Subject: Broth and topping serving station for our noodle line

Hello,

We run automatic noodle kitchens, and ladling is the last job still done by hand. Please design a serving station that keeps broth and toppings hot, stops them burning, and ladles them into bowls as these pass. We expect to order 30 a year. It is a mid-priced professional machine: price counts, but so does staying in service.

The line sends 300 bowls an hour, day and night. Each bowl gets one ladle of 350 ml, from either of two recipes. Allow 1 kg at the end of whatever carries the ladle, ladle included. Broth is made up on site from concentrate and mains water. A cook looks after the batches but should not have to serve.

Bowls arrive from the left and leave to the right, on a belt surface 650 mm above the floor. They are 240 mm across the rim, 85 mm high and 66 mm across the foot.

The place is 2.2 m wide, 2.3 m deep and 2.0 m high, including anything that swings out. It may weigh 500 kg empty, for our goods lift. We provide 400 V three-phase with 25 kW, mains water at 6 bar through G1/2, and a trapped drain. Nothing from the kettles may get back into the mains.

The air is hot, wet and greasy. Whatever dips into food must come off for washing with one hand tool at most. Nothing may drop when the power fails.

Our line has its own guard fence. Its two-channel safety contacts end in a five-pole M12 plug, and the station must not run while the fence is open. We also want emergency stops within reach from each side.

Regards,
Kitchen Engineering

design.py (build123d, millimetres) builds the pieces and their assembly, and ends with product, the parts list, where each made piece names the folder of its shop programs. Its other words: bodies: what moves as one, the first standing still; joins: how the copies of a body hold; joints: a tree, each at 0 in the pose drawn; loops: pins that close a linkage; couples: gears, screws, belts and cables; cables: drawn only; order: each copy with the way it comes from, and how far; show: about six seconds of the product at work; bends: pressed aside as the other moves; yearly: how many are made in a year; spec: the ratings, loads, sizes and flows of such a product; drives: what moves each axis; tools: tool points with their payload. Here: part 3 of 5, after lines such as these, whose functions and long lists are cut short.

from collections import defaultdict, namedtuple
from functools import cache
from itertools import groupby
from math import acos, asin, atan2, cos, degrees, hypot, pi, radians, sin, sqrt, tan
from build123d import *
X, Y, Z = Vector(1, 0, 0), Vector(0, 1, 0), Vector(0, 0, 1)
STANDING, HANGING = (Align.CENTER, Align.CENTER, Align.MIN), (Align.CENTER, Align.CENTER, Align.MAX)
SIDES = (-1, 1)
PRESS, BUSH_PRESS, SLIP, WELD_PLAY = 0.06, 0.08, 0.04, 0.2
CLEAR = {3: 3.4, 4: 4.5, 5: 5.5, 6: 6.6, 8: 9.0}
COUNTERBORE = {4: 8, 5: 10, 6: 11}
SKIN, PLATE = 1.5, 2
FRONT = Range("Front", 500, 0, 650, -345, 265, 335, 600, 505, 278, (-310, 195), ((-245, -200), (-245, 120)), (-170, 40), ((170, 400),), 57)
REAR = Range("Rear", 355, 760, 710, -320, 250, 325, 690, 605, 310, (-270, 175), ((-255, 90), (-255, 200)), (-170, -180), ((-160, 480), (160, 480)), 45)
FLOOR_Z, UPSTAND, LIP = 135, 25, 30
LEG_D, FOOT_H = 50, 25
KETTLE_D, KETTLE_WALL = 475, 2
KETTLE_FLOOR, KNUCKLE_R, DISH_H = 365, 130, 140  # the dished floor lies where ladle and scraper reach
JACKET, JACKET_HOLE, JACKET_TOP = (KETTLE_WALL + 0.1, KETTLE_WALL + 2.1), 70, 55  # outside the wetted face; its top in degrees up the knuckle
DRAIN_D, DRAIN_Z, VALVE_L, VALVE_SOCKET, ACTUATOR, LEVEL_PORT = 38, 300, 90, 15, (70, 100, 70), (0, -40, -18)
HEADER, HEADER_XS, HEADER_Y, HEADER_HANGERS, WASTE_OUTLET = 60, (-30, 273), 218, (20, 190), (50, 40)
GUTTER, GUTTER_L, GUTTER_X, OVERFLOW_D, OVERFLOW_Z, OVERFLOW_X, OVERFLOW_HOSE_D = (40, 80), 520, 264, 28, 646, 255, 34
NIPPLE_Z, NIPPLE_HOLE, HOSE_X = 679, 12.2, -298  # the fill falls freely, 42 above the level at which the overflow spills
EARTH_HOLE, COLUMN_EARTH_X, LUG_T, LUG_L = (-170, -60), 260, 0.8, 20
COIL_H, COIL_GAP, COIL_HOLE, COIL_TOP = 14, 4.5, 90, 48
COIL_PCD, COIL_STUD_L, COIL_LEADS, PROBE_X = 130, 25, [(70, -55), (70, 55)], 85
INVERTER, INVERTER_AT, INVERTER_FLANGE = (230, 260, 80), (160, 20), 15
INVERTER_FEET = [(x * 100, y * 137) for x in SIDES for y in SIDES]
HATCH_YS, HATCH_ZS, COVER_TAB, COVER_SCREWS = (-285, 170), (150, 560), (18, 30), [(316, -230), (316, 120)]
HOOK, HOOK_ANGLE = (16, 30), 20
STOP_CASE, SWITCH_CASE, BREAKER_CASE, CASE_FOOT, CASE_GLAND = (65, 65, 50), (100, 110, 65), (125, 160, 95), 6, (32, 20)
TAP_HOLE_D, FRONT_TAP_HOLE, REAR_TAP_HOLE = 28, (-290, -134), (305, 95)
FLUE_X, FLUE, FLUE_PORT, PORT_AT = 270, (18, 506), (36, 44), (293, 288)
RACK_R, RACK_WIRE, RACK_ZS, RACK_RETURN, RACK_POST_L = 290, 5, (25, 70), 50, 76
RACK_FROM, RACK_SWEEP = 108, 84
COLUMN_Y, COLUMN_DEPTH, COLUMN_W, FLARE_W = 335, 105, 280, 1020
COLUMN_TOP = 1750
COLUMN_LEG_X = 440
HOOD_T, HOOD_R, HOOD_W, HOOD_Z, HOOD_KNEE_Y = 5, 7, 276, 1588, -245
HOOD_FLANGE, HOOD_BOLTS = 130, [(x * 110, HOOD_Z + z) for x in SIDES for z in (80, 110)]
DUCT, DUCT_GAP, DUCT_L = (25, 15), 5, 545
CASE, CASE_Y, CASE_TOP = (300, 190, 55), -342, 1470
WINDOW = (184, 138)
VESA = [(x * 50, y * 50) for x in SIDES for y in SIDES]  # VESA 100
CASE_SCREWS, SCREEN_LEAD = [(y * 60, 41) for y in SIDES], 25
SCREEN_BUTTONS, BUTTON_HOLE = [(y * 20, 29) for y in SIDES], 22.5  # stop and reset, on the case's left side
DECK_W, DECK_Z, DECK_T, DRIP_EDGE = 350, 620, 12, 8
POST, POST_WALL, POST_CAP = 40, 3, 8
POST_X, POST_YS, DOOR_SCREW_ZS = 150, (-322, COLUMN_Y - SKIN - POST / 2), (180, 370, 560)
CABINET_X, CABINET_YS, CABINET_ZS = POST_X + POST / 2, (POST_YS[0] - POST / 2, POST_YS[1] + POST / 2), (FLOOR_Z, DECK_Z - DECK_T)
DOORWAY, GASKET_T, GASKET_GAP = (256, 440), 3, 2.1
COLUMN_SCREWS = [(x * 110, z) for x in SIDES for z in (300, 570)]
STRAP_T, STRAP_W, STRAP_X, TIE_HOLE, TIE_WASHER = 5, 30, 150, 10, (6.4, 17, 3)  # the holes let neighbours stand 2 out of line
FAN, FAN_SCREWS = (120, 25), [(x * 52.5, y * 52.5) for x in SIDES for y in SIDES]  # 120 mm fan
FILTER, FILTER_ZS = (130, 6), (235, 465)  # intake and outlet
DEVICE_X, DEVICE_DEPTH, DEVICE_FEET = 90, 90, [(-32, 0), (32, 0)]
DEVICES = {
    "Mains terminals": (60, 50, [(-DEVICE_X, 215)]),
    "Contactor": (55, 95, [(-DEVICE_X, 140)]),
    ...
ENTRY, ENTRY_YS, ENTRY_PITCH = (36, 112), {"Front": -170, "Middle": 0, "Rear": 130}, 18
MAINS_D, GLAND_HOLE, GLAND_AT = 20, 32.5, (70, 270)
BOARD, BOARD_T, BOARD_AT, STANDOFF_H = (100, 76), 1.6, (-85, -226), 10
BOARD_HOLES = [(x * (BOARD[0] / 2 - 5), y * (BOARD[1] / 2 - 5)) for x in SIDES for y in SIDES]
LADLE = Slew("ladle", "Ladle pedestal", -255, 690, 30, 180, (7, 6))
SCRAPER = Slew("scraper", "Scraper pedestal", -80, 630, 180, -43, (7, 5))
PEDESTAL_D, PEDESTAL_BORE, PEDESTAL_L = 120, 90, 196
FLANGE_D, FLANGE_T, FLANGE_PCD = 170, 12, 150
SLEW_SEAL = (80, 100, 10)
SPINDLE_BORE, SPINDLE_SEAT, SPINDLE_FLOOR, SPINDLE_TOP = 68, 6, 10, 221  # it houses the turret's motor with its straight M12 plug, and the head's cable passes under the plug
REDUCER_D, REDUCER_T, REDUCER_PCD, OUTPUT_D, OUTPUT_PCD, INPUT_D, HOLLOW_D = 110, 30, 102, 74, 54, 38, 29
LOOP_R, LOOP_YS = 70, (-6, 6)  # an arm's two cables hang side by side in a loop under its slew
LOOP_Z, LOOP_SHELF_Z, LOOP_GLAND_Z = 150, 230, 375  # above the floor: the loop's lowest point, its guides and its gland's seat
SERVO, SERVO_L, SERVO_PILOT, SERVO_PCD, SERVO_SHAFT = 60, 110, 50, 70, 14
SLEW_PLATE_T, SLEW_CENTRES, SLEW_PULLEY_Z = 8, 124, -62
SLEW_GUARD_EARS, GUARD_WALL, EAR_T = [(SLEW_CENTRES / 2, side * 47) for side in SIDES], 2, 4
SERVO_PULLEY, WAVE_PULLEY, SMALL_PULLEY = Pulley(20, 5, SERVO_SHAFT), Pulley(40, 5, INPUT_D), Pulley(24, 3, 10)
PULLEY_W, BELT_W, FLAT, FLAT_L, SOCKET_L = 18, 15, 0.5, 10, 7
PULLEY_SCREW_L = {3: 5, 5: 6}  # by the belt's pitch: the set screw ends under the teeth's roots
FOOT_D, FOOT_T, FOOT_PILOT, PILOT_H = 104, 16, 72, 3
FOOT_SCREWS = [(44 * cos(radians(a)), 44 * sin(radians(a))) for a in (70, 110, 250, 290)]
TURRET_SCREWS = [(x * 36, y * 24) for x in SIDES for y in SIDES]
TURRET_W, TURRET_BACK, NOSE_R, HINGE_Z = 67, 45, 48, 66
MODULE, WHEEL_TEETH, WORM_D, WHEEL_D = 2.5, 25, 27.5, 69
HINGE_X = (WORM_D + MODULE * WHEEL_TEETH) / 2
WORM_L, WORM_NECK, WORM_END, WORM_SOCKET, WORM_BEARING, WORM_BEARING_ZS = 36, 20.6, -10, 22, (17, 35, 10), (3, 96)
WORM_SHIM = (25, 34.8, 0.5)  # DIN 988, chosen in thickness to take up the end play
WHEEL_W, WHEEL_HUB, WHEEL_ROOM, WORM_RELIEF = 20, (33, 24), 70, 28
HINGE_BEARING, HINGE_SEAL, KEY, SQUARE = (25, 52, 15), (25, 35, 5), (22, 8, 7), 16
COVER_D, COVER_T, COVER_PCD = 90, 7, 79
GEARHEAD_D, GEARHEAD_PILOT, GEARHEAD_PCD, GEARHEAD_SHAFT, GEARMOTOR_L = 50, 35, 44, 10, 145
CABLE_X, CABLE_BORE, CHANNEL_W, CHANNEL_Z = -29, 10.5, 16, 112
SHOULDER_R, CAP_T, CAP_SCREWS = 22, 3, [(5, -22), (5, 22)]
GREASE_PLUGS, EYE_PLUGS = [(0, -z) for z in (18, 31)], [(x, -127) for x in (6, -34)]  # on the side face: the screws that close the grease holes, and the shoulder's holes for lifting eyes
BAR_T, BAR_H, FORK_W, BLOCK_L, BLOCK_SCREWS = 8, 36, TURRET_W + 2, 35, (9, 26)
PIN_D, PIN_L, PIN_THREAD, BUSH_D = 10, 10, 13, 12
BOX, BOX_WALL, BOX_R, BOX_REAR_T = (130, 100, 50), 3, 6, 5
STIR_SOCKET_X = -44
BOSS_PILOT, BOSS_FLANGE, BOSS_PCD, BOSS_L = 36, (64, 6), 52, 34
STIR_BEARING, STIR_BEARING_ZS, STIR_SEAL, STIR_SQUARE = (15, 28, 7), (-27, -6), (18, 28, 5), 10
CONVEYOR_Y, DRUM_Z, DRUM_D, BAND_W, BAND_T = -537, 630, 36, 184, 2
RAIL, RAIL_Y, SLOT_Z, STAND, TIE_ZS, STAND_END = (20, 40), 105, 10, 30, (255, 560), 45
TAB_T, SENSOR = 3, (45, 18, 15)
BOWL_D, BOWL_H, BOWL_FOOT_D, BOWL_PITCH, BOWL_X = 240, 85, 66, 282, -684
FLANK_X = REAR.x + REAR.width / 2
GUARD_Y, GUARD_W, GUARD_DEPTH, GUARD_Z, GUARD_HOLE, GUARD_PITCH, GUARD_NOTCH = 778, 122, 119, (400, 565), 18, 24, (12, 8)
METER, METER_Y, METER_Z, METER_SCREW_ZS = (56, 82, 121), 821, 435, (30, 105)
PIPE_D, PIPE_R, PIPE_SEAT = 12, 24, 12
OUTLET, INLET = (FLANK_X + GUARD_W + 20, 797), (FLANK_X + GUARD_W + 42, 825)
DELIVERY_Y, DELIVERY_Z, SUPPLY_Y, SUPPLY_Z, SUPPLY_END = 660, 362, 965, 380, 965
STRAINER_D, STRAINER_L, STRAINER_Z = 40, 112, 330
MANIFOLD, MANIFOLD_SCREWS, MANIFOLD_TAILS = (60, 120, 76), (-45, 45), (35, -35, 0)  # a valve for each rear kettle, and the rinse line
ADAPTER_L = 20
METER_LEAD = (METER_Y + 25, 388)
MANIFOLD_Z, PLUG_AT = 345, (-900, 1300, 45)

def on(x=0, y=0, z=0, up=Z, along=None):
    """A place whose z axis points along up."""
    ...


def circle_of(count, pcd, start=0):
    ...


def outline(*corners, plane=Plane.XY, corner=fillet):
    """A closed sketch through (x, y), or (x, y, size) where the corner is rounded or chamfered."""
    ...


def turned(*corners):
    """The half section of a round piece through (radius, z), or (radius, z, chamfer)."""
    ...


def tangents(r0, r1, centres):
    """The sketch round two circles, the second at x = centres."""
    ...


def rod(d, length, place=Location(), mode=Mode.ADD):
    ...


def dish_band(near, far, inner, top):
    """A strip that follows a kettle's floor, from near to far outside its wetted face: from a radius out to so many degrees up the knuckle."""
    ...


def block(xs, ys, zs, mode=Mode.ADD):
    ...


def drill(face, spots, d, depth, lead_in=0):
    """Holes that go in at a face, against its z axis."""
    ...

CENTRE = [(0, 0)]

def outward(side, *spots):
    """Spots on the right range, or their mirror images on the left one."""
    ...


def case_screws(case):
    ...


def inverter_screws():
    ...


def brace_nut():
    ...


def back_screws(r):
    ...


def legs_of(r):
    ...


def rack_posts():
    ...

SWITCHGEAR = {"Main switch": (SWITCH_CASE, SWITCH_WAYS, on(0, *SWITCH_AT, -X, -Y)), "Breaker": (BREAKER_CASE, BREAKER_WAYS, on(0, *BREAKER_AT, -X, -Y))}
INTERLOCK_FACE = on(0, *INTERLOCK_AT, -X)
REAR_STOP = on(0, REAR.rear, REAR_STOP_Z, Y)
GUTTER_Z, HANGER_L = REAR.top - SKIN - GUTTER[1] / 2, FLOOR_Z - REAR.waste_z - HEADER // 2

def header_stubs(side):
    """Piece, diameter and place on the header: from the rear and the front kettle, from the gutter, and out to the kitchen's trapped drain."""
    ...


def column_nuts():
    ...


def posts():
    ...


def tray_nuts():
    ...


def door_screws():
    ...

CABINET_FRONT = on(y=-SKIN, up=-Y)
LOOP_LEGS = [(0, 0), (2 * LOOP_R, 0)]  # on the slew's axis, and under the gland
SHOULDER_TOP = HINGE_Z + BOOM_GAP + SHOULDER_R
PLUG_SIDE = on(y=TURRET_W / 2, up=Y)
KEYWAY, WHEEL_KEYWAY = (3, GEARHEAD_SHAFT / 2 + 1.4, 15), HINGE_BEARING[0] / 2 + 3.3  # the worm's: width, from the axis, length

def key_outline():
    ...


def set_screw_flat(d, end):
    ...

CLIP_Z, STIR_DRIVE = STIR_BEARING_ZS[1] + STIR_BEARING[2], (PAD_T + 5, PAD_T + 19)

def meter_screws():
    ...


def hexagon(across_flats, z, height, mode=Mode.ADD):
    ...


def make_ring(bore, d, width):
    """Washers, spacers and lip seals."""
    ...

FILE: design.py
@cache
def make_pin_bush():
    with BuildPart() as bush:
        revolve(turned((PIN_D / 2 + 0.03, -0.95), (9, -0.95), (9, 0), ((BUSH_D + BUSH_PRESS) / 2, 0), ((BUSH_D + BUSH_PRESS) / 2, PIN_L - 1.1, 0.3), (PIN_D / 2 + 0.03, PIN_L - 1.1)), Axis.Z)
    return bush.part


@cache
def make_key():  # DIN 6885 A
    with BuildPart() as key:
        extrude(key_outline(), KEY[2], dir=X)
    return key.part


@cache
def make_e_clip():  # DIN 6799
    with BuildPart() as clip:
        add(make_ring(12, 23, 1.3))
        block((0, 12), (-5.2, 5.2), (0, 1.3), Mode.SUBTRACT)
    return clip.part


@cache
def make_t_nut():
    half = [(2.9, -0.8), (2.9, -1.8), (5.2, -1.8), (5.2, -3.3), (3.1, -5.4)]
    with BuildPart() as nut:
        extrude(outline(*half[::-1], *[(-y, z) for y, z in half], plane=Plane.YZ), 5, both=True)
        drill(on(), CENTRE, 5, 6)
    return nut.part


GUSSET, GUSSET_HOLE = 36, 22


@cache
def make_gusset():
    with BuildPart() as gusset:
        extrude(outline((0, 0), (GUSSET, 0), (GUSSET, 5), (5, GUSSET), (0, GUSSET), plane=Plane.YZ), 14, both=True)
        block((-11, 11), (5, GUSSET), (5, GUSSET), Mode.SUBTRACT)
        drill(on(z=5), [(0, GUSSET_HOLE)], CLEAR[5], 5)
        drill(on(0, 5, GUSSET_HOLE, Y), CENTRE, CLEAR[5], 5)
    return gusset.part


@cache
def make_bullet_foot(square):
    with BuildPart() as foot:
        revolve(turned((0, 0), (LEG_D / 2 - 5 * square, 0, 2), (LEG_D / 2 - 5 * square, FOOT_H), (0, FOOT_H)), Axis.Z)
        with BuildSketch(Plane.XY.offset(FOOT_H)):
            RectangleRounded(POST - 2 * POST_WALL - 0.6, POST - 2 * POST_WALL - 0.6, POST_WALL) if square else Circle(LEG_D / 2 - SKIN - 0.3)
        extrude(amount=30)
    return foot.part


@cache
def make_levelling_foot():
    with BuildPart() as foot:
        revolve(turned((0, 0), (14, 0), (14, 3), (6, 14), (4, 14), (4, STAND_END + 20, 0.6), (0, STAND_END + 20)), Axis.Z)
        hexagon(13, STAND_END - 5, 5)
    return foot.part


def pulley_d(p):
    return round(p.teeth * p.pitch / pi - 0.24 * p.pitch, 1)

@cache
def make_pulley(p, flanges=2):  # pulleys and belts are drawn without their teeth
    r = pulley_d(p) / 2
    far = [(r, PULLEY_W - 1), (r + 2.4, PULLEY_W - 1), (r + 2.4, PULLEY_W)] if flanges == 2 else [(r, PULLEY_W, 0.5)]
    with BuildPart() as pulley:
        revolve(turned((p.bore / 2, 0), (r + 2.4, 0), (r + 2.4, 1), (r, 1), *far, (p.bore / 2, PULLEY_W)), Axis.Z)
        drill(on(r, 0, PULLEY_W / 2, X), CENTRE, 4, r)
    return pulley.part


@cache
def make_belt(d0, d1, centres, width, t):
    with BuildPart() as belt:
        extrude(tangents(d0 / 2 + t, d1 / 2 + t, centres), width / 2, both=True)
        extrude(tangents(d0 / 2, d1 / 2, centres), width / 2, both=True, mode=Mode.SUBTRACT)
    return belt.part


def make_toothed_belt(first, second, centres):
    return make_belt(pulley_d(first), pulley_d(second), centres, BELT_W, 1.5)


def make_band(c):
    return make_belt(DRUM_D, DRUM_D, c.drive - c.idle, BAND_W, BAND_T)


@cache
def make_reducer_housing():
    """Circular spline and the outer ring of the crossed-roller bearing."""
    low, pilot = -REDUCER_T - SLEW_PLATE_T, PEDESTAL_BORE / 2
    with BuildPart() as housing:
        revolve(turned((OUTPUT_D / 2 + 0.05, 3), (pilot, 3, 0.5), (pilot, 0), (REDUCER_D / 2, 0), (REDUCER_D / 2, -REDUCER_T), (pilot, -REDUCER_T), (pilot, low, 0.5),
                       (INPUT_D / 2 + 0.05, low), (INPUT_D / 2 + 0.05, low + 4), (31.7, low + 4), (31.7, -21), (OUTPUT_D / 2 + 0.05, -21)), Axis.Z)
        drill(on(), circle_of(6, REDUCER_PCD, 30), CLEAR[4], REDUCER_T)
    return housing.part


@cache
def make_flexspline():
    """The cup, with the output flange that is the bearing's inner ring."""
    with BuildPart() as cup:
        revolve(turned((INPUT_D / 2 + 0.05, SPINDLE_SEAT), (OUTPUT_D / 2, SPINDLE_SEAT, 0.5), (OUTPUT_D / 2, -10), (31.5, -10), (31.5, -33), (30.5, -33), (30.5, -10),
                       (INPUT_D / 2 + 0.05, -10)), Axis.Z)
        drill(on(z=SPINDLE_SEAT), circle_of(6, OUTPUT_PCD, 30), 5, 13)
    return cup.part


@cache
def make_wave_generator():
    with BuildPart() as wave:
        revolve(turned((HOLLOW_D / 2, SPINDLE_SEAT - 1), (INPUT_D / 2, SPINDLE_SEAT - 1), (INPUT_D / 2, SLEW_PULLEY_Z, 0.5), (HOLLOW_D / 2, SLEW_PULLEY_Z, 1)), Axis.Z)
        with BuildSketch(Plane.XY.offset(-32)):
            Ellipse(30.4, 29.8)
            Circle(INPUT_D / 2, mode=Mode.SUBTRACT)
        extrude(amount=10)
        set_screw_flat(INPUT_D, SLEW_PULLEY_Z + PULLEY_W)
    return wave.part


def motor_face(pilot, pcd, m, shaft, depth):
    """Pilot, tapped holes and the room for the rotor, on a motor whose face is at z = 0 and whose body lies below."""
    rod(pilot, 2.5)
    drill(on(), circle_of(4, pcd, 45), m, 12)
    drill(on(z=2.5), CENTRE, shaft + 0.1, depth + 3)


def socket(place):
    """A keyed M12 socket for a motor's hybrid cable."""
    rod(12, SOCKET_L, place)
    drill(place * Pos(Z=SOCKET_L), [(6, 0)], 2, SOCKET_L - 1)


@cache
def make_slew_stator():
    with BuildPart() as stator:
        with BuildSketch():
            RectangleRounded(SERVO, SERVO, 5)
        extrude(amount=25 - SERVO_L)
        rod(SERVO - 6, SERVO_L, Pos(Z=-SERVO_L))  # encoder
        block((-10, 10), (0, SERVO / 2 + 8), (-SERVO_L + 5, -SERVO_L + 22))  # keyed socket
        motor_face(SERVO_PILOT, SERVO_PCD, 5, SERVO_SHAFT, 80)
        rod(33, 52, Pos(Z=-68), Mode.SUBTRACT)
    return stator.part


@cache
def make_motor_shaft(d, out, inside, rotor_d=0, keyed=False):
    with BuildPart() as shaft:
        revolve(turned((0, -inside), (d / 2, -inside), (d / 2, out, 0.5), (0, out)), Axis.Z)
        if rotor_d:
            rod(rotor_d, 50, Pos(Z=-67))
        if keyed:
            block((0, KEYWAY[1] - 0.2), (-KEYWAY[0] / 2, KEYWAY[0] / 2), (out - 15, out - 3))
        else:
            set_screw_flat(d, out)
    return shaft.part


@cache
def make_hinge_gearmotor():
    with BuildPart() as case:
        rod(GEARHEAD_D, 48, Pos(Z=-48))
        with BuildSketch():
            RectangleRounded(40, 40, 6)
        extrude(amount=25 - GEARMOTOR_L)
        rod(38, GEARMOTOR_L, Pos(Z=-GEARMOTOR_L))  # brake and encoder
        socket(on(z=-GEARMOTOR_L, up=-Z))
        motor_face(GEARHEAD_PILOT, GEARHEAD_PCD, 4, GEARHEAD_SHAFT, 30)
    return case.part


@cache
def make_round_gearmotor(d, length, pilot, pcd, m, plugged=False):
    with BuildPart() as case:
        revolve(turned((0, 0), (d / 2, 0), (d / 2, -0.35 * length), (d / 2 - 1, -0.35 * length), (d / 2 - 1, -0.85 * length), (d / 2, -0.85 * length), (d / 2, -length, 1), (0, -length)), Axis.Z)
        motor_face(pilot, pcd, m, SMALL_PULLEY.bore, 30)
        if plugged:
            socket(on(z=-length, up=-Z))
    return case.part


@cache
def make_stirrer_gearmotor():
    with BuildPart() as case:
        with BuildSketch(Plane.XY.offset(BOX_WALL)):
            with Locations((-11, 0)):
                RectangleRounded(82, 64, 8)
        extrude(amount=18)
        rod(46, 41, Pos(-22, 0, BOX_WALL))
        socket(on(STIR_SOCKET_X, 0, BOX[2] / 2, -X))
        drill(on(z=BOX_WALL, up=-Z), CENTRE, 22.1, 17)
        drill(on(z=BOX_WALL, up=-Z), circle_of(4, BOSS_PCD, 45), 5, 13)
    return case.part


@cache
def make_stirrer_output():
    with BuildPart() as hub:
        with BuildSketch(Plane.XY.offset(STIR_DRIVE[0] + 0.2)):
            Circle(11)
            Rectangle(STIR_SQUARE, STIR_SQUARE, mode=Mode.SUBTRACT)
        extrude(amount=STIR_DRIVE[1] - STIR_DRIVE[0] + 0.5)
    return hub.part


COIL_UNDER, COIL_STUDS = -JACKET[1] - COIL_GAP - COIL_H, circle_of(3, COIL_PCD, 60)


@cache
def make_coil():
    """Dished to the kettle, about whose floor it is drawn; three feet set its gap."""
    with BuildPart() as coil:
        revolve(dish_band(JACKET[1] + COIL_GAP, -COIL_UNDER, COIL_HOLE / 2, COIL_TOP), Axis.Z)
        for stud in COIL_STUDS:
            rod(14, COIL_H + COIL_GAP, Pos(*stud, COIL_UNDER))
        drill(on(z=-JACKET[1]), COIL_STUDS, CLEAR[6], COIL_H + COIL_GAP)
        drill(on(PROBE_X, 0, COIL_UNDER, -Z), CENTRE, 12, COIL_H)
    return coil.part


@cache
def make_probe():
    with BuildPart() as probe:
        hexagon(17, -10, 10)
        rod(12, COIL_H)
        rod(10, COIL_H + COIL_GAP)
    return probe.part


@cache
def make_inverter():
    w, depth, h = INVERTER
    with BuildPart() as inverter:
        Box(w, depth, h, align=STANDING)
        Box(w, depth + 2 * INVERTER_FLANGE, PLATE, align=STANDING)
        with Locations((0, 0, h)), GridLocations(12, 0, 8, 1):  # heat sink
            Box(7, depth, 25, align=HANGING, mode=Mode.SUBTRACT)
        drill(on(0, -depth / 2, h / 2, -Y), CENTRE, 66, 15)  # fan
        rod(26, 15, on(0, 15 - depth / 2, h / 2, -Y))
        drill(on(z=PLATE), INVERTER_FEET, CLEAR[5], PLATE)
    return inverter.part


ACTUATOR_AT = (0, 45, -VALVE_L / 2 - 7)


@cache
def make_drain_valve():
    """From the end of the drain pipe down; the sensor's port lies above the ball."""
    tube, bore, body, ball, low = DRAIN_D / 2, DRAIN_D / 2 - SKIN, 24, ACTUATOR_AT[2], -VALVE_L - VALVE_SOCKET
    with BuildPart() as valve:
        rod(28, 20, on(*LEVEL_PORT, Y))
        revolve(turned((tube, VALVE_SOCKET), (body, VALVE_SOCKET), (body, ball + 22), (31, ball + 17), (31, ball - 17), (body, ball - 22), (body, low), (tube, low),
                       (tube, -VALVE_L), (bore, -VALVE_L), (bore, 0), (tube, 0)), Axis.Z)
        rod(24, 20, on(*ACTUATOR_AT, -Y))
        with Locations(ACTUATOR_AT):
            Box(*ACTUATOR, align=(Align.CENTER, Align.MIN, Align.CENTER))
        drill(on(*LEVEL_PORT, -Y), CENTRE, 20, 14)
        drill(on(*LEVEL_PORT, -Y), CENTRE, 12, 25)
    return valve.part


LEVEL_SENSOR_L = 58


@cache
def make_level_sensor():
    with BuildPart() as sensor:
        hexagon(27, 0, 8)
        revolve(turned((0, -12), (10, -12, 1), (10, 0), (11, 0), (11, LEVEL_SENSOR_L, 2), (0, LEVEL_SENSOR_L)), Axis.Z)
    return sensor.part


def wall_case(case):
    """A hose-proof box, with a screw down a well in each corner."""
    with BuildSketch() as sketch:
        RectangleRounded(*case[:2], 4)
    extrude(sketch.sketch, case[2])
    drill(on(z=case[2]), case_screws(case), CLEAR[4], case[2])
    drill(on(z=case[2]), case_screws(case), COUNTERBORE[4], case[2] - CASE_FOOT)


@cache
def make_stop_case():
    with BuildPart() as case:
        wall_case(STOP_CASE)
        drill(on(z=STOP_CASE[2]), CENTRE, 22, 14)
        drill(on(up=-Z), CENTRE, 14, 3)
    return case.part


@cache
def make_switchgear(name):
    size, ways, _ = SWITCHGEAR[name]
    with BuildPart() as case:
        wall_case(size)
        for x, z in ways:
            rod(*CASE_GLAND, on(x, -size[1] / 2, z, -Y))
        if name == "Main switch":  # its handle
            rod(64, 8, Pos(Z=size[2]))
            block((-7, 7), (-32, 32), (size[2], size[2] + 28))
        else:  # the flap over its lever and test key
            block((-45, 45), (-30, 30), (size[2], size[2] + 12))
    return case.part


@cache
def make_air_filter():  # its mat is not drawn
    size, depth = FILTER
    with BuildPart() as louvre:
        with BuildSketch():
            RectangleRounded(size, size, 6)
            with GridLocations(0, 10, 1, 10):
                SlotOverall(96, 7, mode=Mode.SUBTRACT)
        extrude(amount=depth)
        drill(on(z=depth), FAN_SCREWS, CLEAR[4], depth)
    return louvre.part


NIPPLE_L = 20


@cache
def make_hose_nipple():
    with BuildPart() as nipple:
        revolve(turned((3, -KETTLE_WALL), (6, -KETTLE_WALL), (6, 0), (8, 0), (8, 5), (4.5, 5), (4.5, NIPPLE_L, 0.5), (3, NIPPLE_L)), Axis.Z)
    return nipple.part


@cache
def make_hose_tail():
    with BuildPart() as tail:
        revolve(turned((PIPE_D / 2, -PIPE_SEAT), (9, -PIPE_SEAT), (9, 3, 2), (4.5, 3), (4.5, NIPPLE_L, 0.5), (3, NIPPLE_L), (3, 0), (PIPE_D / 2, 0)), Axis.Z)
    return tail.part


@cache
def make_touchscreen():
    with BuildPart() as screen:
        Box(WINDOW[0] - 2, WINDOW[1] - 2, PLATE, align=STANDING)
        block((-112, 112), (-84, 84), (PLATE, CASE[2] - PLATE))
        drill(on(z=CASE[2] - PLATE), VESA, 4, 10)
    return screen.part


@cache
def make_device(name):
    width, height, _ = DEVICES[name]
    with BuildPart() as device:
        Box(DEVICE_DEPTH, width, height, align=STANDING)
        for side in SIDES:  # terminal rows
            block((side * 30, side * DEVICE_DEPTH), (-width, width), (height - 20, height), Mode.SUBTRACT)
        drill(on(up=-Z), DEVICE_FEET, 4, 10)
    return device.part


@cache
def make_fan():
    size, depth = FAN
    with BuildPart() as fan:
        with BuildSketch():
            RectangleRounded(size, size, 6)
            Circle(size / 2 - 2, mode=Mode.SUBTRACT)
            Circle(20)
            Rectangle(size, 4)
            Rectangle(4, size)
        extrude(amount=depth)
        drill(on(up=-Z), FAN_SCREWS, 4, depth)
    return fan.part


@cache
def make_sensor():
    with BuildPart() as sensor:
        Box(*SENSOR, align=STANDING)
        fillet(sensor.edges().filter_by(Axis.Z), 3)
        drill(on(z=SENSOR[2]), CENTRE, CLEAR[5], SENSOR[2])
        drill(on(0, SENSOR[1] / 2, SENSOR[2] / 2, Y), [(-13, 0), (13, 0)], 7, 1)
    return sensor.part


@cache
def make_stop_contacts():
    with BuildPart() as contacts:
        rod(30, 14)
        block((-10, 10), (-15, 15), (14, 30))
        drill(on(up=-Z), CENTRE, 22, 12)
    return contacts.part


@cache
def make_vent_plug():
    with BuildPart() as plug:
        revolve(turned((0, -6), (5, -6, 0.5), (5, 0), (7.5, 0), (7.5, 3, 1), (0, 3)), Axis.Z)
    return plug.part


@cache
def make_stop_button():
    with BuildPart() as button:
        revolve(turned((0, -12), (11, -12), (11, 0), (14, 0), (14, 4), (9, 4), (9, 8), (16, 8), (16, 15, 4), (0, 15)), Axis.Z)
    return button.part


@cache
def make_reset_button():
    with BuildPart() as button:
        revolve(turned((0, -12), (11, -12), (11, 0), (14, 0), (14, 6, 1), (11, 6), (11, 7), (0, 7)), Axis.Z)
    return button.part


@cache
def make_bowl():
    with BuildPart() as bowl:
        revolve(outline((0, 0), (BOWL_FOOT_D / 2, 0, 2), (BOWL_FOOT_D / 2 + 4, 6), (BOWL_D / 2, BOWL_H - 3, 2), (BOWL_D / 2 - 2.5, BOWL_H, 1.5), (BOWL_FOOT_D / 2 + 1, 8, 25), (0, 8), plane=Plane.XZ), Axis.Z)
    return bowl.part


@cache
def make_water_meter():
    x = FLANK_X + GUARD_W
    with BuildPart() as meter:
        block((x, x + METER[0]), (METER_Y - METER[1] / 2, METER_Y + METER[1] / 2), (METER_Z, METER_Z + METER[2]))
        fillet(meter.edges().filter_by(Axis.Z), 5)
        drill(on(x + METER[0], up=X), meter_screws(), CLEAR[5], METER[0])
        drill(on(z=METER_Z + PIPE_SEAT), [OUTLET, INLET], PIPE_D, PIPE_SEAT)
        drill(on(z=METER_Z + 22), [OUTLET, INLET], PIPE_D - 2, 22)
        rod(46, 8, on(sum(p[0] for p in (OUTLET, INLET)) / 2 - 3, sum(p[1] for p in (OUTLET, INLET)) / 2, METER_Z + 15), Mode.SUBTRACT)
    return meter.part


@cache
def make_stop_valve():
    with BuildPart() as valve:
        revolve(turned((PIPE_D / 2, -PIPE_SEAT), (9, -PIPE_SEAT), (9, 0), (12, 4), (12, 26), (10.5, 30), (10.5, 42), (5, 42), (5, 0), (PIPE_D / 2, 0)), Axis.Z)  # G1/2 inlet
        rod(10, 24, on(0, 8, 15, Y))
        for along in (X, Z):
            rod(7, 40, on(0, 30, 15, along) * Pos(Z=-20))
    return valve.part


@cache
def make_manifold():
    """On the inner face of the range's side, x outward."""
    depth, w, h = MANIFOLD
    with BuildPart() as manifold:
        block((-depth, 0), (-w / 2, w / 2), (-h / 2, h / 2))
        for y in MANIFOLD_TAILS:
            rod(9, 18, on(-depth * 3 / 4, y, -h / 2, -Z))
        for y in MANIFOLD_TAILS[:2]:
            rod(26, 35, on(-depth / 2, y, h / 2))
        drill(on(z=-h / 2 - 18, up=-Z), [(-depth * 3 / 4, y) for y in MANIFOLD_TAILS], 6, 18 + h / 2)
        rod(10, w - 20, on(-depth * 3 / 4, 10 - w / 2, 0, Y), Mode.SUBTRACT)
        rod(10, 22, on(-depth * 3 / 4), Mode.SUBTRACT)
        drill(on(up=X), [(0, DELIVERY_Z - MANIFOLD_Z)], PIPE_D - 2, depth * 3 / 4)
        drill(on(up=X), [(0, DELIVERY_Z - MANIFOLD_Z)], 14, 14)
        drill(on(up=X), [(0, STRAINER_Z - MANIFOLD_Z)], 20, 16)
        drill(on(up=X), [(y, 0) for y in MANIFOLD_SCREWS], 5, 12)
    return manifold.part


@cache
def make_pipe_adapter():
    with BuildPart() as adapter:
        hexagon(19, 0, 6)
        hexagon(17, 8, ADAPTER_L - 8)
        revolve(turned((0, -12), (7, -12, 1), (7, 0), (8, 0), (8, ADAPTER_L), (0, ADAPTER_L)), Axis.Z)
        drill(on(z=ADAPTER_L), CENTRE, PIPE_D, PIPE_SEAT)
        drill(on(z=ADAPTER_L), CENTRE, 9, ADAPTER_L + 12)
    return adapter.part


@cache
def make_strainer():
    with BuildPart() as strainer:
        revolve(turned((0, -14), (10, -14, 1), (10, 0), (STRAINER_D / 2, 0), (STRAINER_D / 2, STRAINER_L - 8), (STRAINER_D / 2 + 2, STRAINER_L - 8), (STRAINER_D / 2 + 2, STRAINER_L, 1), (0, STRAINER_L)), Axis.Z)
    return strainer.part


@cache
def make_mains_plug():  # IEC 60309, 63 A
    with BuildPart() as plug:
        revolve(turned((0, 0), (14, 0), (30, 40), (32, 130), (PLUG_AT[2], 130), (PLUG_AT[2], 150), (35, 150), (35, 210), (31, 210), (31, 155), (0, 155)), Axis.Z)
    return plug.part


# ---------------------------------------------------------------- Where the copies go, and in which order
places, bodies = defaultdict(list), defaultdict(list, frame=[])
joins, joints, couples, loops, drives, tools, bends = [], [], [], [], [], [], []


def point(place, x=0, y=0, z=0):
    return [round(v, 3) for v in (place * Pos(x, y, z)).position]


def heading(place, way):
    return [round(v, 5) for v in (place * Pos(way)).position - place.position]


def spread(face, spots):
    return [face * Pos(*spot) for spot in spots]


class Bench:
    """A unit that is built aside, in a frame of its own. Its copies are listed in the order in which they go on."""
    count = defaultdict(int)

    def __init__(self, name, frame=Location(), body="frame"):
        Bench.count[name] += 1
        self.name, self.frame, self.body, self.steps = f"{name} {Bench.count[name]}", frame, body, []

    def copy(self, piece, at=Location(), body=None):
        places[piece].append(self.frame * at)
        bodies[body or self.body].append(f"{piece}-{len(places[piece])}")
        return bodies[body or self.body][-1]

    def step(self, copies, way=None, travel=40, **how):
        self.steps.append({"put": copies, **({"from": heading(self.frame, way), "travel": travel} if way else {}), **how})

    def put(self, piece, at=Location(), way=None, travel=40, body=None, **fastened):
        """One copy, or a list of copies that come the same way; weld=, press= and the like name what they are joined to."""
        copies = [self.copy(piece, place, body) for place in (at if isinstance(at, list) else [at])]
        self.step(copies, way, travel)
        joins.extend([copy, other, how] for how, others in fastened.items() for other in ([others] if isinstance(others, str) else others) for copy in copies)
        return copies if isinstance(at, list) else copies[0]

    def steer(self, piece, at, *path, **fastened):
        """What comes round corners; the path runs from its place outward."""
        copy = self.put(piece, at, **fastened)
        self.steps[-1]["path"] = [heading(self.frame, move) for move in path]
        return copy

    def drive_in(self, piece, face, spots=CENTRE, travel=30, **more):
        """Fasteners that come along their own axes."""
        return self.put(piece, spread(face, spots), Vector(heading(face, Z)), travel, **more)

    def unit(self, parts, way=None, travel=40):
        """The parts of one bought unit: (piece, place, body)."""
        copies = [self.copy(*part) for part in parts]
        self.step(copies, way, travel)
        return copies

    def bearing(self, name, at, way, travel, shaft, inner_body, outer_body):
        inner, outer = self.unit([(f"{name} inner ring", at, inner_body), (f"{name} outer ring", at, outer_body)], way, travel)
        if shaft:
            joins.append([inner, shaft, "press"])
        return inner, outer

    def pulley(self, piece, size, at, way, body):
        copy = self.put(piece, at, way, 30, body)
        self.pulley_screw(size, at, pulley_d(size) / 2, body)
        return copy

    def pulley_screw(self, size, at, travel, body):
        length = PULLEY_SCREW_L[size.pitch]
        self.drive_in(f"Set screw M4x{length}", at * on(size.bore / 2 - FLAT + length, 0, PULLEY_W / 2, X), travel=travel, body=body)

    def belt(self, piece, at):
        copy = self.copy(piece, at)
        self.step([copy], in_place="threaded")  # a conveyor band is threaded and laced; a timing belt is looped over its pulleys as they go on
        return copy

    def take(self, other, way=None, travel=40, path=()):
        self.steps.append({"group": other.name, "steps": other.steps})
        self.step([f"@{other.name}"], way, travel, **({"path": [heading(self.frame, move) for move in path]} if path else {}))


def hinge(name, parent, place, axis, span=None):
    """The body that it moves has the joint's name."""
    joints.append({"name": name, "type": "hinge", "on": parent, "moves": name, "at": point(place), "axis": heading(place, axis), **({"range": list(span)} if span else {})})


def drive(joint, motor, rated, peak, speed, brake=False):
    drives.append({"joint": joint, "by": motor, "rated": rated, "peak": peak, "speed": speed, "brake": brake})


def fit_earth_lug(b, x, y):
    face = on(x, y, FLOOR_Z, -Z, -Y)
    b.drive_in("Earth lug", face, travel=20)
    b.drive_in("Button screw M6x12", face * Pos(Z=LUG_T), travel=20)


def fit_ties(b, face, spots, *path):
    b.steer("Tie washer", spread(face, spots), *path)
    b.steer("Button screw M6x12", spread(face * Pos(Z=TIE_WASHER[2]), spots), *path)


def fit_wall_case(b, piece, case, face):
    b.drive_in(piece, face)
    b.drive_in("Cap screw M4x12", face * Pos(Z=CASE_FOOT), case_screws(case), case[2] + 10)


def fit_stop_case(b, face):
    fit_wall_case(b, "Stop case", STOP_CASE, face)
    b.drive_in("Stop button", face * Pos(Z=STOP_CASE[2]))


HANDS = dict(zip(SIDES, ("left", "right")))


def range_frame(r, side):
    return Pos(side * r.x, r.y)


def half_turn(side):
    """What is the same piece in a left and a right range stands turned round in the left one."""
    return Rot(Z=90 - 90 * side)


def build_range_top(r, side):
    """The kettle hangs in the worktop. Only its 316 dish, wall and drain are wetted; the jacket is brazed on before they are welded."""
    frame = range_frame(r, side)
    kettle = Bench("kettle", frame * half_turn(side) * Pos(Z=KETTLE_FLOOR))
    base = kettle.put("Kettle base")
    jacket = kettle.put("Kettle jacket", way=-Z, travel=70, braze=base)
    wall = kettle.put(f"{r.name} kettle wall", Pos(Z=DISH_H), Z, weld=base)
    kettle.put("Drain pipe", Pos(Z=DRAIN_Z - KETTLE_FLOOR), -Z, weld=base)
    kettle.drive_in("Coil stud", Pos(Z=-JACKET[1]) * Rot(X=180), COIL_STUDS, weld=jacket)
    if r is REAR:
        kettle.drive_in("Hose nipple", on(-KETTLE_D / 2, 0, NIPPLE_Z - KETTLE_FLOOR, -X), weld=wall)
    b = Bench("range top", frame)
    top = b.put("Front worktop" if r is FRONT else f"Rear worktop {HANDS[side]}")
    b.take(kettle, -Z, 80)
    joins.append([wall, top, "weld"])
    if r is REAR:
        b.put("Kettle collar", Pos(Z=r.top), Z, weld=[top, wall])
        trough = Bench("gutter", frame * half_turn(side) * Pos(GUTTER_X, 0, GUTTER_Z))
        gutter = trough.put("Gutter")
        for end in SIDES:
            trough.drive_in("Gutter cap", on(y=end * GUTTER_L / 2, up=end * Y), weld=gutter)
        trough.drive_in("Overflow stub", on(z=PLATE - GUTTER[1] / 2, up=-Z), weld=gutter)
        b.take(trough, -Z, 100)
        joins.append([gutter, top, "weld"])
        b.put("Overflow stub", half_turn(side) * on(KETTLE_D / 2 - KETTLE_WALL - 0.5, 0, OVERFLOW_Z, X), -side * X, weld=[wall, gutter])
    return b, top


def build_outer_side(r, side):
    b = Bench("outer side", range_frame(r, side) * Pos(side * r.width / 2 - SKIN * (side > 0)))
    sheet = b.put("Hatch side" if r is FRONT else "Inlet side" if side > 0 else "Switch side")
    if r is REAR and side < 0:
        for case, _, face in SWITCHGEAR.values():
            b.drive_in("Clinch nut M4", face * Pos(Z=-SKIN) * Rot(X=180), case_screws(case), 10, press=sheet)
    return b, sheet


def build_waste_header(side):
    b = Bench("waste header", range_frame(REAR, side) * Pos(0, HEADER_Y, REAR.waste_z))
    header = b.put(f"Waste header {HANDS[side]}")
    for x, end in zip(HEADER_XS, SIDES):
        b.drive_in("Header cap", on(side * x, up=side * end * X), weld=header)
    for piece, _, face in header_stubs(side):
        b.drive_in(piece, face * Pos(Z=-PLATE), weld=header)
    b.drive_in("Header hanger", on(z=HEADER / 2), [(side * x, 0) for x in HEADER_HANGERS], weld=header)
    return b


def service_way(r, side):
    """Through the hatch of a front range, through the back of a rear one."""
    return side * 700 * X if r is FRONT else 600 * Y


def fit_heater_and_drain(b, r, side):
    """They come in as they go out for service."""
    out = [-55 * Y] * (r is FRONT) + [service_way(r, side)]
    heater = Bench("heater", b.frame * half_turn(side) * Pos(Z=KETTLE_FLOOR))
    heater.put("Induction coil")
    heater.put("Kettle probe", Pos(PROBE_X, 0, COIL_UNDER), -Z)
    b.take(heater, path=(-105 * Z, *out))
    b.drive_in("Nut M6", half_turn(side) * Pos(Z=KETTLE_FLOOR + COIL_UNDER) * Rot(X=180), COIL_STUDS, 20)
    outlet = Bench("drain valve", b.frame * Pos(Z=DRAIN_Z))
    valve = outlet.put("Drain valve")
    outlet.drive_in("Level sensor", on(*LEVEL_PORT, -Y))
    b.take(outlet, path=(-20 * Z, *out))
    b.put(f"{r.name} waste bend", way=-Z, travel=90, crimp=valve)
    joins.append([valve, f"Drain pipe-{len(places['Drain pipe'])}", "crimp"])
    b.steer(f"{r.name} inverter", Pos(*outward(side, INVERTER_AT)[0], FLOOR_Z + SKIN), 35 * Z, out[-1])
    b.steer("Button screw M5x10", spread(on(z=FLOOR_Z + SKIN + PLATE), outward(side, *inverter_screws())), 100 * Z, out[-1])


def fit_service_back(b, r, side, frame=Location()):
    back = Bench("service back", range_frame(r, side) * Pos(Y=r.back - SKIN / 2) * half_turn(side) * Pos(Y=SKIN / 2))
    back.put(f"{r.name} service back")
    for x, z in r.fans:
        inner, outer = [on(x, -SKIN / 2 - end * side * SKIN / 2, z, -end * side * Y) for end in (1, -1)]
        back.drive_in("Fan", inner)
        back.drive_in("Button screw M4x12", outer, FAN_SCREWS)
    b.take(back, Y, 90)
    b.put("Button screw M5x10", [frame * on(x, r.back, z, Y) for x, z in back_screws(r)], Y, 20)


def fit_side_cover(station, side):
    frame = range_frame(FRONT, side)
    b = Bench("side cover", frame * Pos(side * FRONT.width / 2))
    cover = b.put(f"Side cover {HANDS[side]}")
    b.put("Cover hook", [Pos(0, y, HATCH_ZS[1] - SKIN / tan(radians(HOOK_ANGLE))) * half_turn(side) for _, y in COVER_SCREWS], -side * X, weld=cover)
    station.take(b, path=(-13 * Z, side * 40 * X))
    station.put("Button screw M5x8", [frame * on(x, y, FLOOR_Z - SKIN, -Z) for x, y in outward(side, *COVER_SCREWS)], -Z, 20)


def build_range(r, side):
    frame, half, floor = range_frame(r, side), r.width / 2, on(z=FLOOR_Z + SKIN)
    step = Bench("bulkhead", frame)
    bulkhead = step.put(f"{r.name} bulkhead")
    step.drive_in("Clinch nut M5", on(y=r.back - 2 * SKIN, up=-Y), back_screws(r)[2:], 10, press=bulkhead)
    if r is REAR:
        step.drive_in("Clinch nut M4", REAR_STOP * Pos(Z=-SKIN) * Rot(X=180), case_screws(STOP_CASE), 10, press=bulkhead)

    b = Bench("range", frame)
    hull = b.put(f"{r.name} hull {HANDS[side]}")
    b.drive_in("Clinch nut M5", on(y=r.back - 2 * SKIN, up=-Y), back_screws(r)[:2], 10, press=hull)
    b.put("Clinch nut M5", [on(x, y, FLOOR_Z, -Z) for x, y in outward(side, *inverter_screws())], -Z, 10, press=hull)
    b.drive_in("Clinch nut M6", floor, outward(side, EARTH_HOLE), 10, press=hull)
    if r is FRONT:
        b.drive_in("Clinch nut M5", floor, outward(side, *COVER_SCREWS), 10, press=hull)
        b.put("Clinch nut M6", [on(x, r.front + SKIN, z, Y) for x, z in outward(side, brace_nut())], Y, 10, press=hull)
    legs = b.put(f"{r.name} leg", spread(Pos(Z=FOOT_H), legs_of(r)), Z, 130, weld=hull)
    for leg, spot in zip(legs, legs_of(r)):
        b.put("Range foot", Pos(*spot), -Z, weld=leg)
    upper, top = build_range_top(r, side)
    b.take(upper, Z, 400)
    inner = b.put(f"{r.name} side", Pos(-side * half - SKIN * (side < 0)), -side * X, weld=[hull, top])
    flank, outer = build_outer_side(r, side)
    b.take(flank, side * X)
    b.take(step, Y, 100)
    joins.extend([[top, other, "weld"] for other in (hull, outer, *legs)] + [[outer, hull, "weld"], [bulkhead, inner, "weld"], [bulkhead, outer, "weld"]])
    if r is REAR and side > 0:
        stakes = b.put("Rack post", spread(Pos(Z=r.top - 2), rack_posts()), Z, 20, weld=top)
        for z in RACK_ZS:  # cross-wire welds
            b.put("Rack rail", Pos(Z=r.top + z) * Rot(Z=RACK_FROM), Z, 80, weld=stakes)
        bracket = Bench("inlet guard", frame * Pos(half, -r.y))
        guard = bracket.put("Inlet guard")
        bracket.put("Clinch nut M5", [on(GUARD_W - PLATE, y, z, -X) for y, z in meter_screws()], -X, 10, press=guard)
        b.take(bracket, X)
        joins.append([guard, outer, "weld"])
        b.put("Lead grommet", on(half, METER_LEAD[0] - r.y, METER_LEAD[1], -X), X, 10, snap=outer)
        fit_water_inlet(b, Pos(-r.x, -r.y))
    b.put("Tap plug", Pos(*(FRONT_TAP_HOLE if r is FRONT else outward(side, REAR_TAP_HOLE)[0]), r.top - SKIN), Z, 10, snap=top)
    for piece, spot in [("Feed", r.feed), ("Waste", (0, 0))] + [("Hose", (HOSE_X, 0)), ("Overflow", (OVERFLOW_X, HEADER_Y))] * (r is REAR):
        b.put(f"{piece} grommet", Pos(*outward(side, spot)[0], FLOOR_Z), -Z, 10, snap=hull)
    fit_earth_lug(b, *outward(side, EARTH_HOLE)[0])
    fit_heater_and_drain(b, r, side)
    if r is FRONT:
        fit_service_back(b, r, side)
        return b
    b.put("Port plug", Pos(*outward(side, PORT_AT)[0], r.top - SKIN), Z, 10, snap=top)
    b.take(build_waste_header(side), -Z, 20)
    b.steer("Nut M6", spread(floor, [(side * x, HEADER_Y) for x in HEADER_HANGERS]), 40 * Z, service_way(r, side))
    b.drive_in("Lead grommet", REAR_STOP * Pos(Z=-SKIN), travel=10, snap=bulkhead)
    fit_stop_case(b, REAR_STOP)
    if side < 0:
        for piece, (case, _, face) in SWITCHGEAR.items():
            fit_wall_case(b, piece, case, Pos(-half) * face)
        b.drive_in("Interlock socket", Pos(-half) * INTERLOCK_FACE)
        b.drive_in("Interlock nut", Pos(-half) * INTERLOCK_FACE * Pos(Z=-SKIN) * Rot(X=180), travel=15)
    return b


def fit_water_inlet(b, world):
    wall = world * Pos(FLANK_X, DELIVERY_Y, MANIFOLD_Z)
    b.put("Fill manifold", wall * Pos(-SKIN), -Z, 300)
    b.drive_in("Button screw M5x10", wall * on(up=X), [(y, 0) for y in MANIFOLD_SCREWS])
    adapter, = b.drive_in("Pipe adapter", wall * on(-SKIN, 0, DELIVERY_Z - MANIFOLD_Z, X))
    unit = Bench("water meter", b.frame * world)
    meter = unit.put("Water meter")
    delivery = unit.put("Delivery pipe", way=-Z, travel=20, crimp=meter)
    supply = unit.put("Supply pipe", way=-Z, travel=20, crimp=meter)
    unit.put("Stop valve", on(SUPPLY_END, SUPPLY_Y, SUPPLY_Z, X), X, 20, crimp=supply)
    b.take(unit, X, 140)
    joins.append([delivery, adapter, "crimp"])  # the adapter's nut swages its cutting ring on the pipe, before the strainer is in the spanner's way
    b.drive_in("Cap screw M5x65", world * on(FLANK_X + GUARD_W + METER[0], up=X), meter_screws(), 70)
    b.drive_in("Strainer", wall * on(-SKIN, 0, STRAINER_Z - MANIFOLD_Z, X))


SCREEN_FACE = on(0, CASE_Y, CASE_TOP - CASE[1] / 2, Y)

def build_column():
    middle = Pos(Y=COLUMN_Y + COLUMN_DEPTH / 2)
    stand = Bench("column floor", middle)
    floor = stand.put("Column floor", Pos(Z=FLOOR_Z))
    stand.drive_in("Clinch nut M6", on(z=FLOOR_Z + PLATE), column_nuts(), 10, press=floor)
    legs = stand.put("Column leg", [Pos(side * COLUMN_LEG_X, 0, FOOT_H) for side in SIDES], -Z, weld=floor)
    b = Bench("column")
    front = b.put("Column front", Pos(Y=COLUMN_Y))
    b.put("Clinch nut M6", [on(x, COLUMN_Y + PLATE, z, Y) for x, z in COLUMN_SCREWS], Y, 10, press=front)
    flanks = b.put("Column flank", [middle, middle * Rot(Z=180)], Y, weld=front)
    b.put("Hood backing", Pos(Y=COLUMN_Y + PLATE), Y, 120, weld=flanks)
    b.take(stand, Y, 120)
    joins.extend([floor, other, "weld"] for other in (front, *flanks))
    back = b.put("Column back", Pos(Y=COLUMN_Y + COLUMN_DEPTH - PLATE), Y, weld=[floor, *flanks])
    b.put("Column cap", middle * Pos(Z=COLUMN_TOP), Z, weld=[front, back, *flanks])
    for side, leg in zip(SIDES, legs):
        b.put("Range foot", middle * Pos(side * COLUMN_LEG_X), -Z, weld=leg)
    b.put("Column grommet", middle * Pos(Z=FLOOR_Z), -Z, 10, snap=floor)
    fit_earth_lug(b, COLUMN_EARTH_X, middle.position.Y)
    b.put("Tie plate", middle * Pos(Z=FLOOR_Z), -Z, 20)
    b.drive_in("Button screw M6x12", middle * on(z=FLOOR_Z - STRAP_T, up=-Z), column_nuts()[:2], 20)

    face, rear = SCREEN_FACE, on(0, CASE_Y + CASE[2], CASE_TOP - CASE[1] / 2, -Y)
    screen = Bench("screen")
    lid = screen.put("Screen back", rear)
    for side in SIDES:
        screen.drive_in("Clinch nut M4", rear * on(side * (CASE[0] / 2 - 2 * PLATE), up=-side * X), [(y, side * (z - CASE[2])) for y, z in CASE_SCREWS], 10, press=lid)
    screen.put("Touchscreen", face, -Y)
    screen.drive_in("Button screw M4x8", rear * Rot(Y=180), VESA)
    top = Bench("hood")
    hood = top.put("Hood")
    top.put("Cable duct", on(0, COLUMN_Y - DUCT_GAP, HOOD_Z - HOOD_T - DUCT[1] / 2, -Y), -Z, weld=hood)
    top.put("Screen case", face, -Z, weld=hood)
    for piece, (y, z) in zip(("Stop button", "Reset button"), SCREEN_BUTTONS):
        top.drive_in(piece, face * on(-CASE[0] / 2, y, z, -X))
        top.drive_in(piece.replace("button", "contacts"), face * on(PLATE - CASE[0] / 2, y, z, X))
    top.take(screen, Y, 70)
    for side in SIDES:
        top.put("Button screw M4x8", [face * on(side * CASE[0] / 2, y, z, side * X) for y, z in CASE_SCREWS], side * X)
    b.drive_in("Column cable seal", on(0, COLUMN_Y, HOOD_Z - HOOD_T - DUCT[1] / 2, -Y), press=front)
    b.take(top, -Y)
    b.drive_in("Button screw M6x16", on(y=COLUMN_Y - HOOD_T, up=-Y), HOOD_BOLTS)
    return b


def build_centre():
    b, floor = Bench("centre frame"), on(z=FLOOR_Z + PLATE)
    tray = b.put("Tray", Pos(Z=FLOOR_Z))
    b.drive_in("Clinch nut M6", floor, tray_nuts(), 10, press=tray)
    b.put("Standoff M3x10", spread(Pos(*BOARD_AT, FLOOR_Z), BOARD_HOLES), -Z, 15, press=tray)
    uprights = []
    for x, y in posts():
        uprights.append(b.put("Post", Pos(x, y, FOOT_H) * Rot(Z=180 * (y > 0)), Y if y > 0 else -Y, weld=tray))
        b.put("Post cap", Pos(x, y, DECK_Z - DECK_T - POST_CAP), Z, weld=uprights[-1])
    for spot, post in zip(posts(), uprights):
        b.put("Post foot", Pos(*spot), -Z, weld=post)
    for side in SIDES:  # seam welded all round
        wall = b.put("Cabinet side", Pos(side * CABINET_X - SKIN * (side < 0)), side * X, weld=[tray, *uprights[side > 0::2]])
    brackets = {slew: b.put("Loop bracket", Pos(Y=slew.y), Z, weld=[tray, wall]) for slew in (LADLE, SCRAPER)}  # TIG stitches, to the tray and the right side
    b.put("Cabinet back", Pos(Y=COLUMN_Y), Y, weld=[tray, *uprights[2:]])
    doorway = b.put("Door frame", Pos(Y=CABINET_YS[0]), -Y, weld=[tray, *uprights[:2]])
    for (x, _), post in zip(posts()[:2], uprights):  # the rivet nuts are drawn without the bulge that holds them
        b.put("Rivet nut", [on(x, CABINET_YS[0] - SKIN, z, Y) for z in DOOR_SCREW_ZS], -Y, 20, crimp=post)
    b.put("Door gasket", Pos(Y=CABINET_YS[0] - SKIN), -Y, glue=doorway)
    for name, y in ENTRY_YS.items():
        b.put(f"{name} entry plate", Pos(0, y, FLOOR_Z), -Z, 10, snap=tray)
    b.put("Strap", [Pos(x, y, FLOOR_Z) * Rot(Z=180 * (x < 0)) for x, y in tray_nuts()], -Z, 20)
    b.put("Button screw M6x12", [on(x, y, FLOOR_Z - STRAP_T, -Z) for x, y in tray_nuts()], -Z, 20)
    b.drive_in("Mains gland", floor, [GLAND_AT])
    b.drive_in("Gland nut", on(*GLAND_AT, FLOOR_Z, -Z), travel=20)
    for slew, bracket in brackets.items():
        b.drive_in("Loop bush", on(0, slew.y, LOOP_SHELF_Z), LOOP_LEGS, 20, snap=bracket)
        seat = on(2 * LOOP_R, slew.y, LOOP_GLAND_Z)
        b.steer(f"{slew.name.title()} loop gland", seat * Rot(Y=180), -20 * Z, -LOOP_R * X, 300 * Z)
        b.drive_in("Gland nut", seat * Pos(Z=PLATE), travel=20)
    for name, (_, _, spots) in DEVICES.items():
        b.put(name, spread(floor, spots), Z, 140)
        b.put("Button screw M4x8", [on(x + u, y + v, FLOOR_Z, -Z) for x, y in spots for u, v in DEVICE_FEET], -Z, 20)
    b.put("Valve board", Pos(*BOARD_AT, FLOOR_Z + STANDOFF_H), Z, 140)
    b.drive_in("Cap screw M3x6", Pos(*BOARD_AT, FLOOR_Z + STANDOFF_H + BOARD_T), BOARD_HOLES)
    return b


def fit_door(station):
    inside = CABINET_YS[0] - SKIN - GASKET_GAP
    b = Bench("door", Pos(Y=inside))
    door = b.put("Door")
    b.drive_in("Clinch nut M4", on(z=FILTER_ZS[1], up=Y), FAN_SCREWS, 10, press=door)
    b.drive_in("Fan", on(z=FILTER_ZS[0], up=Y))
    for z in FILTER_ZS:
        b.drive_in("Air filter", Pos(Z=z) * CABINET_FRONT)
        b.drive_in("Button screw M4x16", Pos(Z=z) * CABINET_FRONT * Pos(Z=FILTER[1]), FAN_SCREWS)
    station.take(b, -Y)
    station.drive_in("Button screw M5x12", Pos(Y=inside) * CABINET_FRONT, door_screws())


def slew_frame(slew):
    return Pos(0, slew.y, slew.top - PEDESTAL_L) * Rot(Z=slew.servo_angle)


def slew_turret(slew):
    return Pos(0, slew.y, slew.top - PEDESTAL_L + SPINDLE_TOP + FOOT_T) * Rot(Z=slew.angle)


def fit_slew(deck, slew, span):
    """Servo, 2:1 belt and hollow 100:1 strain-wave reducer under the deck; the spindle rises through the pedestal."""
    frame, turning = slew_frame(slew), slew_frame(slew) * Rot(Z=slew.angle - slew.servo_angle)
    output, wave, rotor = f"{slew.name} slew", f"{slew.name} wave generator", f"{slew.name} servo rotor"
    pedestal = deck.put(slew.pedestal, frame, -Z, 110)
    deck.drive_in("Countersunk screw M8x25", on(0, slew.y, DECK_Z), circle_of(6, FLANGE_PCD))
    deck.put("Slew seal", frame * Pos(Z=PEDESTAL_L - SLEW_SEAL[2]), Z, 20, press=pedestal)
    _, flexspline, generator = deck.unit([("Reducer housing", frame), ("Flexspline", turning, output), ("Wave generator", frame * Rot(Z=180), wave)], -Z)
    power = Bench("slew servo", frame)
    power.put("Slew motor plate", Pos(Z=-REDUCER_T))
    face = on(SLEW_CENTRES, 0, -REDUCER_T, -Z)
    motor = power.unit([("Slew servo stator", face), ("Slew servo rotor", face, rotor)], Z)
    power.drive_in("Washer M5", face * Pos(Z=SLEW_PLATE_T), circle_of(4, SERVO_PCD, 45))
    power.drive_in("Cap screw M5x16", face * Pos(Z=SLEW_PLATE_T + 1), circle_of(4, SERVO_PCD, 45))
    small = power.pulley("Servo pulley", SERVO_PULLEY, Pos(SLEW_CENTRES, 0, SLEW_PULLEY_Z), -Z, rotor)
    deck.take(power, -Z, 160)
    under = frame * on(z=-REDUCER_T - SLEW_PLATE_T, up=-Z)
    deck.drive_in("Cap screw M4x50", under, circle_of(6, REDUCER_PCD, 30), 60)
    large = deck.pulley("Wave pulley", WAVE_PULLEY, frame * Pos(Z=SLEW_PULLEY_Z) * Rot(Z=180), -Z, wave)
    belt = deck.belt("Slew belt", frame * Pos(Z=SLEW_PULLEY_Z + PULLEY_W / 2))
    deck.put("Slew guard", under, -Z)
    deck.drive_in("Button screw M4x10", under * Pos(Z=EAR_T), SLEW_GUARD_EARS)
    spindle = deck.put("Slew spindle", turning, Z, 205, output)
    deck.drive_in("Cap screw M5x20", turning * Pos(Z=SPINDLE_SEAT + SPINDLE_FLOOR), circle_of(6, OUTPUT_PCD, 30), 235, body=output)
    deck.put("Guide tube", turning, Z, 305, output, press=spindle)
    hinge(output, "frame", frame, Z, span)
    hinge(wave, "frame", frame, Z)
    hinge(rotor, "frame", frame * Pos(SLEW_CENTRES), Z)
    couples.append({"follows": wave, "drive": output, "ratio": -100, "between": [generator, flexspline], "unit": True})
    couples.append({"follows": rotor, "drive": wave, "between": [small, large], "belt": belt})
    drive(output, motor, 87, 204, 90)


def arm_frame(turret, angle, rise=0):
    return turret * Pos(HINGE_X, 0, HINGE_Z + rise) * Rot(Y=-angle)


def fit_turret(deck, frame, fixed, arm, angle, span, shoulder=False, lid=False):
    """Gearmotor with brake, 20:1, and a worm stage of 25:1 in food-grade grease, which turns the hinge shaft. The wheel goes in first; the worm is wound in past it."""
    screw = f"{arm} worm"
    cartridge = Bench("worm", frame, screw)
    worm = cartridge.put("Worm")
    _, lower = cartridge.bearing("Worm bearing", Pos(Z=WORM_BEARING_ZS[0]), -Z, 30, worm, screw, fixed)
    foot, face, kind = Bench("turret foot", frame, fixed), Pos(Z=-FOOT_T - PILOT_H), "Dip" if shoulder else "Hinge"
    foot.put("Turret foot")
    motor = foot.unit([(f"{kind} gearmotor", face), (f"{kind} gearmotor shaft", face, screw)], -Z)
    foot.drive_in("Cap screw M4x25", Pos(Z=-4.5), circle_of(4, GEARHEAD_PCD, 45))
    axle = Bench("hinge shaft", arm_frame(frame, angle) * on(up=Y), arm)
    shaft = axle.put("Hinge shaft")
    axle.put("Key", way=X, travel=20)
    wheel = axle.put("Lid worm wheel" if lid else "Worm wheel", way=Z, travel=60)
    rings = [axle.bearing("Hinge bearing", on(z=side * WHEEL_HUB[1] / 2, up=side * Z), side * Z, 40, shaft, arm, fixed)[1] for side in SIDES]

    b = Bench("turret", frame, fixed)
    housing = b.put("Shoulder" if shoulder else "Turret")
    _, upper = b.bearing("Worm bearing", Pos(Z=WORM_BEARING_ZS[1]), -Z, 115, worm, screw, fixed)
    b.take(axle, Y, 80)
    for side, ring in zip(SIDES, rings):
        face = on(HINGE_X, side * TURRET_W / 2, HINGE_Z, side * Y)
        cover = b.put("Bearing cover", face, side * Y, 35, press=ring)
        b.drive_in("Cap screw M4x10", face * Pos(Z=-4.5), circle_of(4, COVER_PCD, 45))
        b.put("Hinge seal", face * Pos(Z=-HINGE_SEAL[2]), side * Y, 20, press=cover)
    b.take(cartridge, -Z, 115)
    joins.extend([ring, housing, "press"] for ring in (lower, upper))
    b.put("Worm shim", Pos(Z=WORM_BEARING_ZS[0] - WORM_SHIM[2]), -Z, 30)
    b.take(foot, -Z, 30)
    b.drive_in("Cap screw M6x20", on(z=6.5 - FOOT_T, up=-Z), TURRET_SCREWS)
    b.drive_in("Button screw M5x8", PLUG_SIDE, GREASE_PLUGS + EYE_PLUGS * shoulder)
    b.put(f"{'Shoulder' if shoulder else 'Turret'} cable seal", Pos(CABLE_X, 0, CHANNEL_Z if shoulder else HINGE_Z + NOSE_R), Z, 60, press=housing)
    if shoulder:
        b.put("Shoulder cap", Pos(Z=SHOULDER_TOP), Z)
        b.drive_in("Button screw M4x10", Pos(Z=SHOULDER_TOP + CAP_T), CAP_SCREWS)
    deck.take(b, Z, 190)
    deck.drive_in("Cap screw M5x20", frame * Pos(Z=-5.5), FOOT_SCREWS, body=fixed)
    hinge(arm, fixed, arm_frame(frame, angle), -Y, (span[0] - angle, span[1] - angle))
    hinge(screw, fixed, frame, Z)
    couples.append({"follows": screw, "drive": arm, "ratio": WHEEL_TEETH, "between": [worm, wheel], "unit": True})
    drive(arm, motor, *((80, 80, 28) if shoulder else (49, 80, 20)), brake=True)  # the controller limits the peaks to 80, for the keyways


def cheek_plane(side):
    return on(y=side * FORK_W / 2, up=side * Y)


def fit_shaft_screws(b, link, body):
    for side in SIDES:
        b.drive_in("Shaft washer", link * cheek_plane(side) * Pos(Z=BAR_T), body=body)
        b.drive_in("Shaft screw M8x16", link * cheek_plane(side) * Pos(Z=BAR_T + 2), body=body)


def head_frame(link, reach):
    return link * Pos(reach, 0, -BOX[2] / 2)
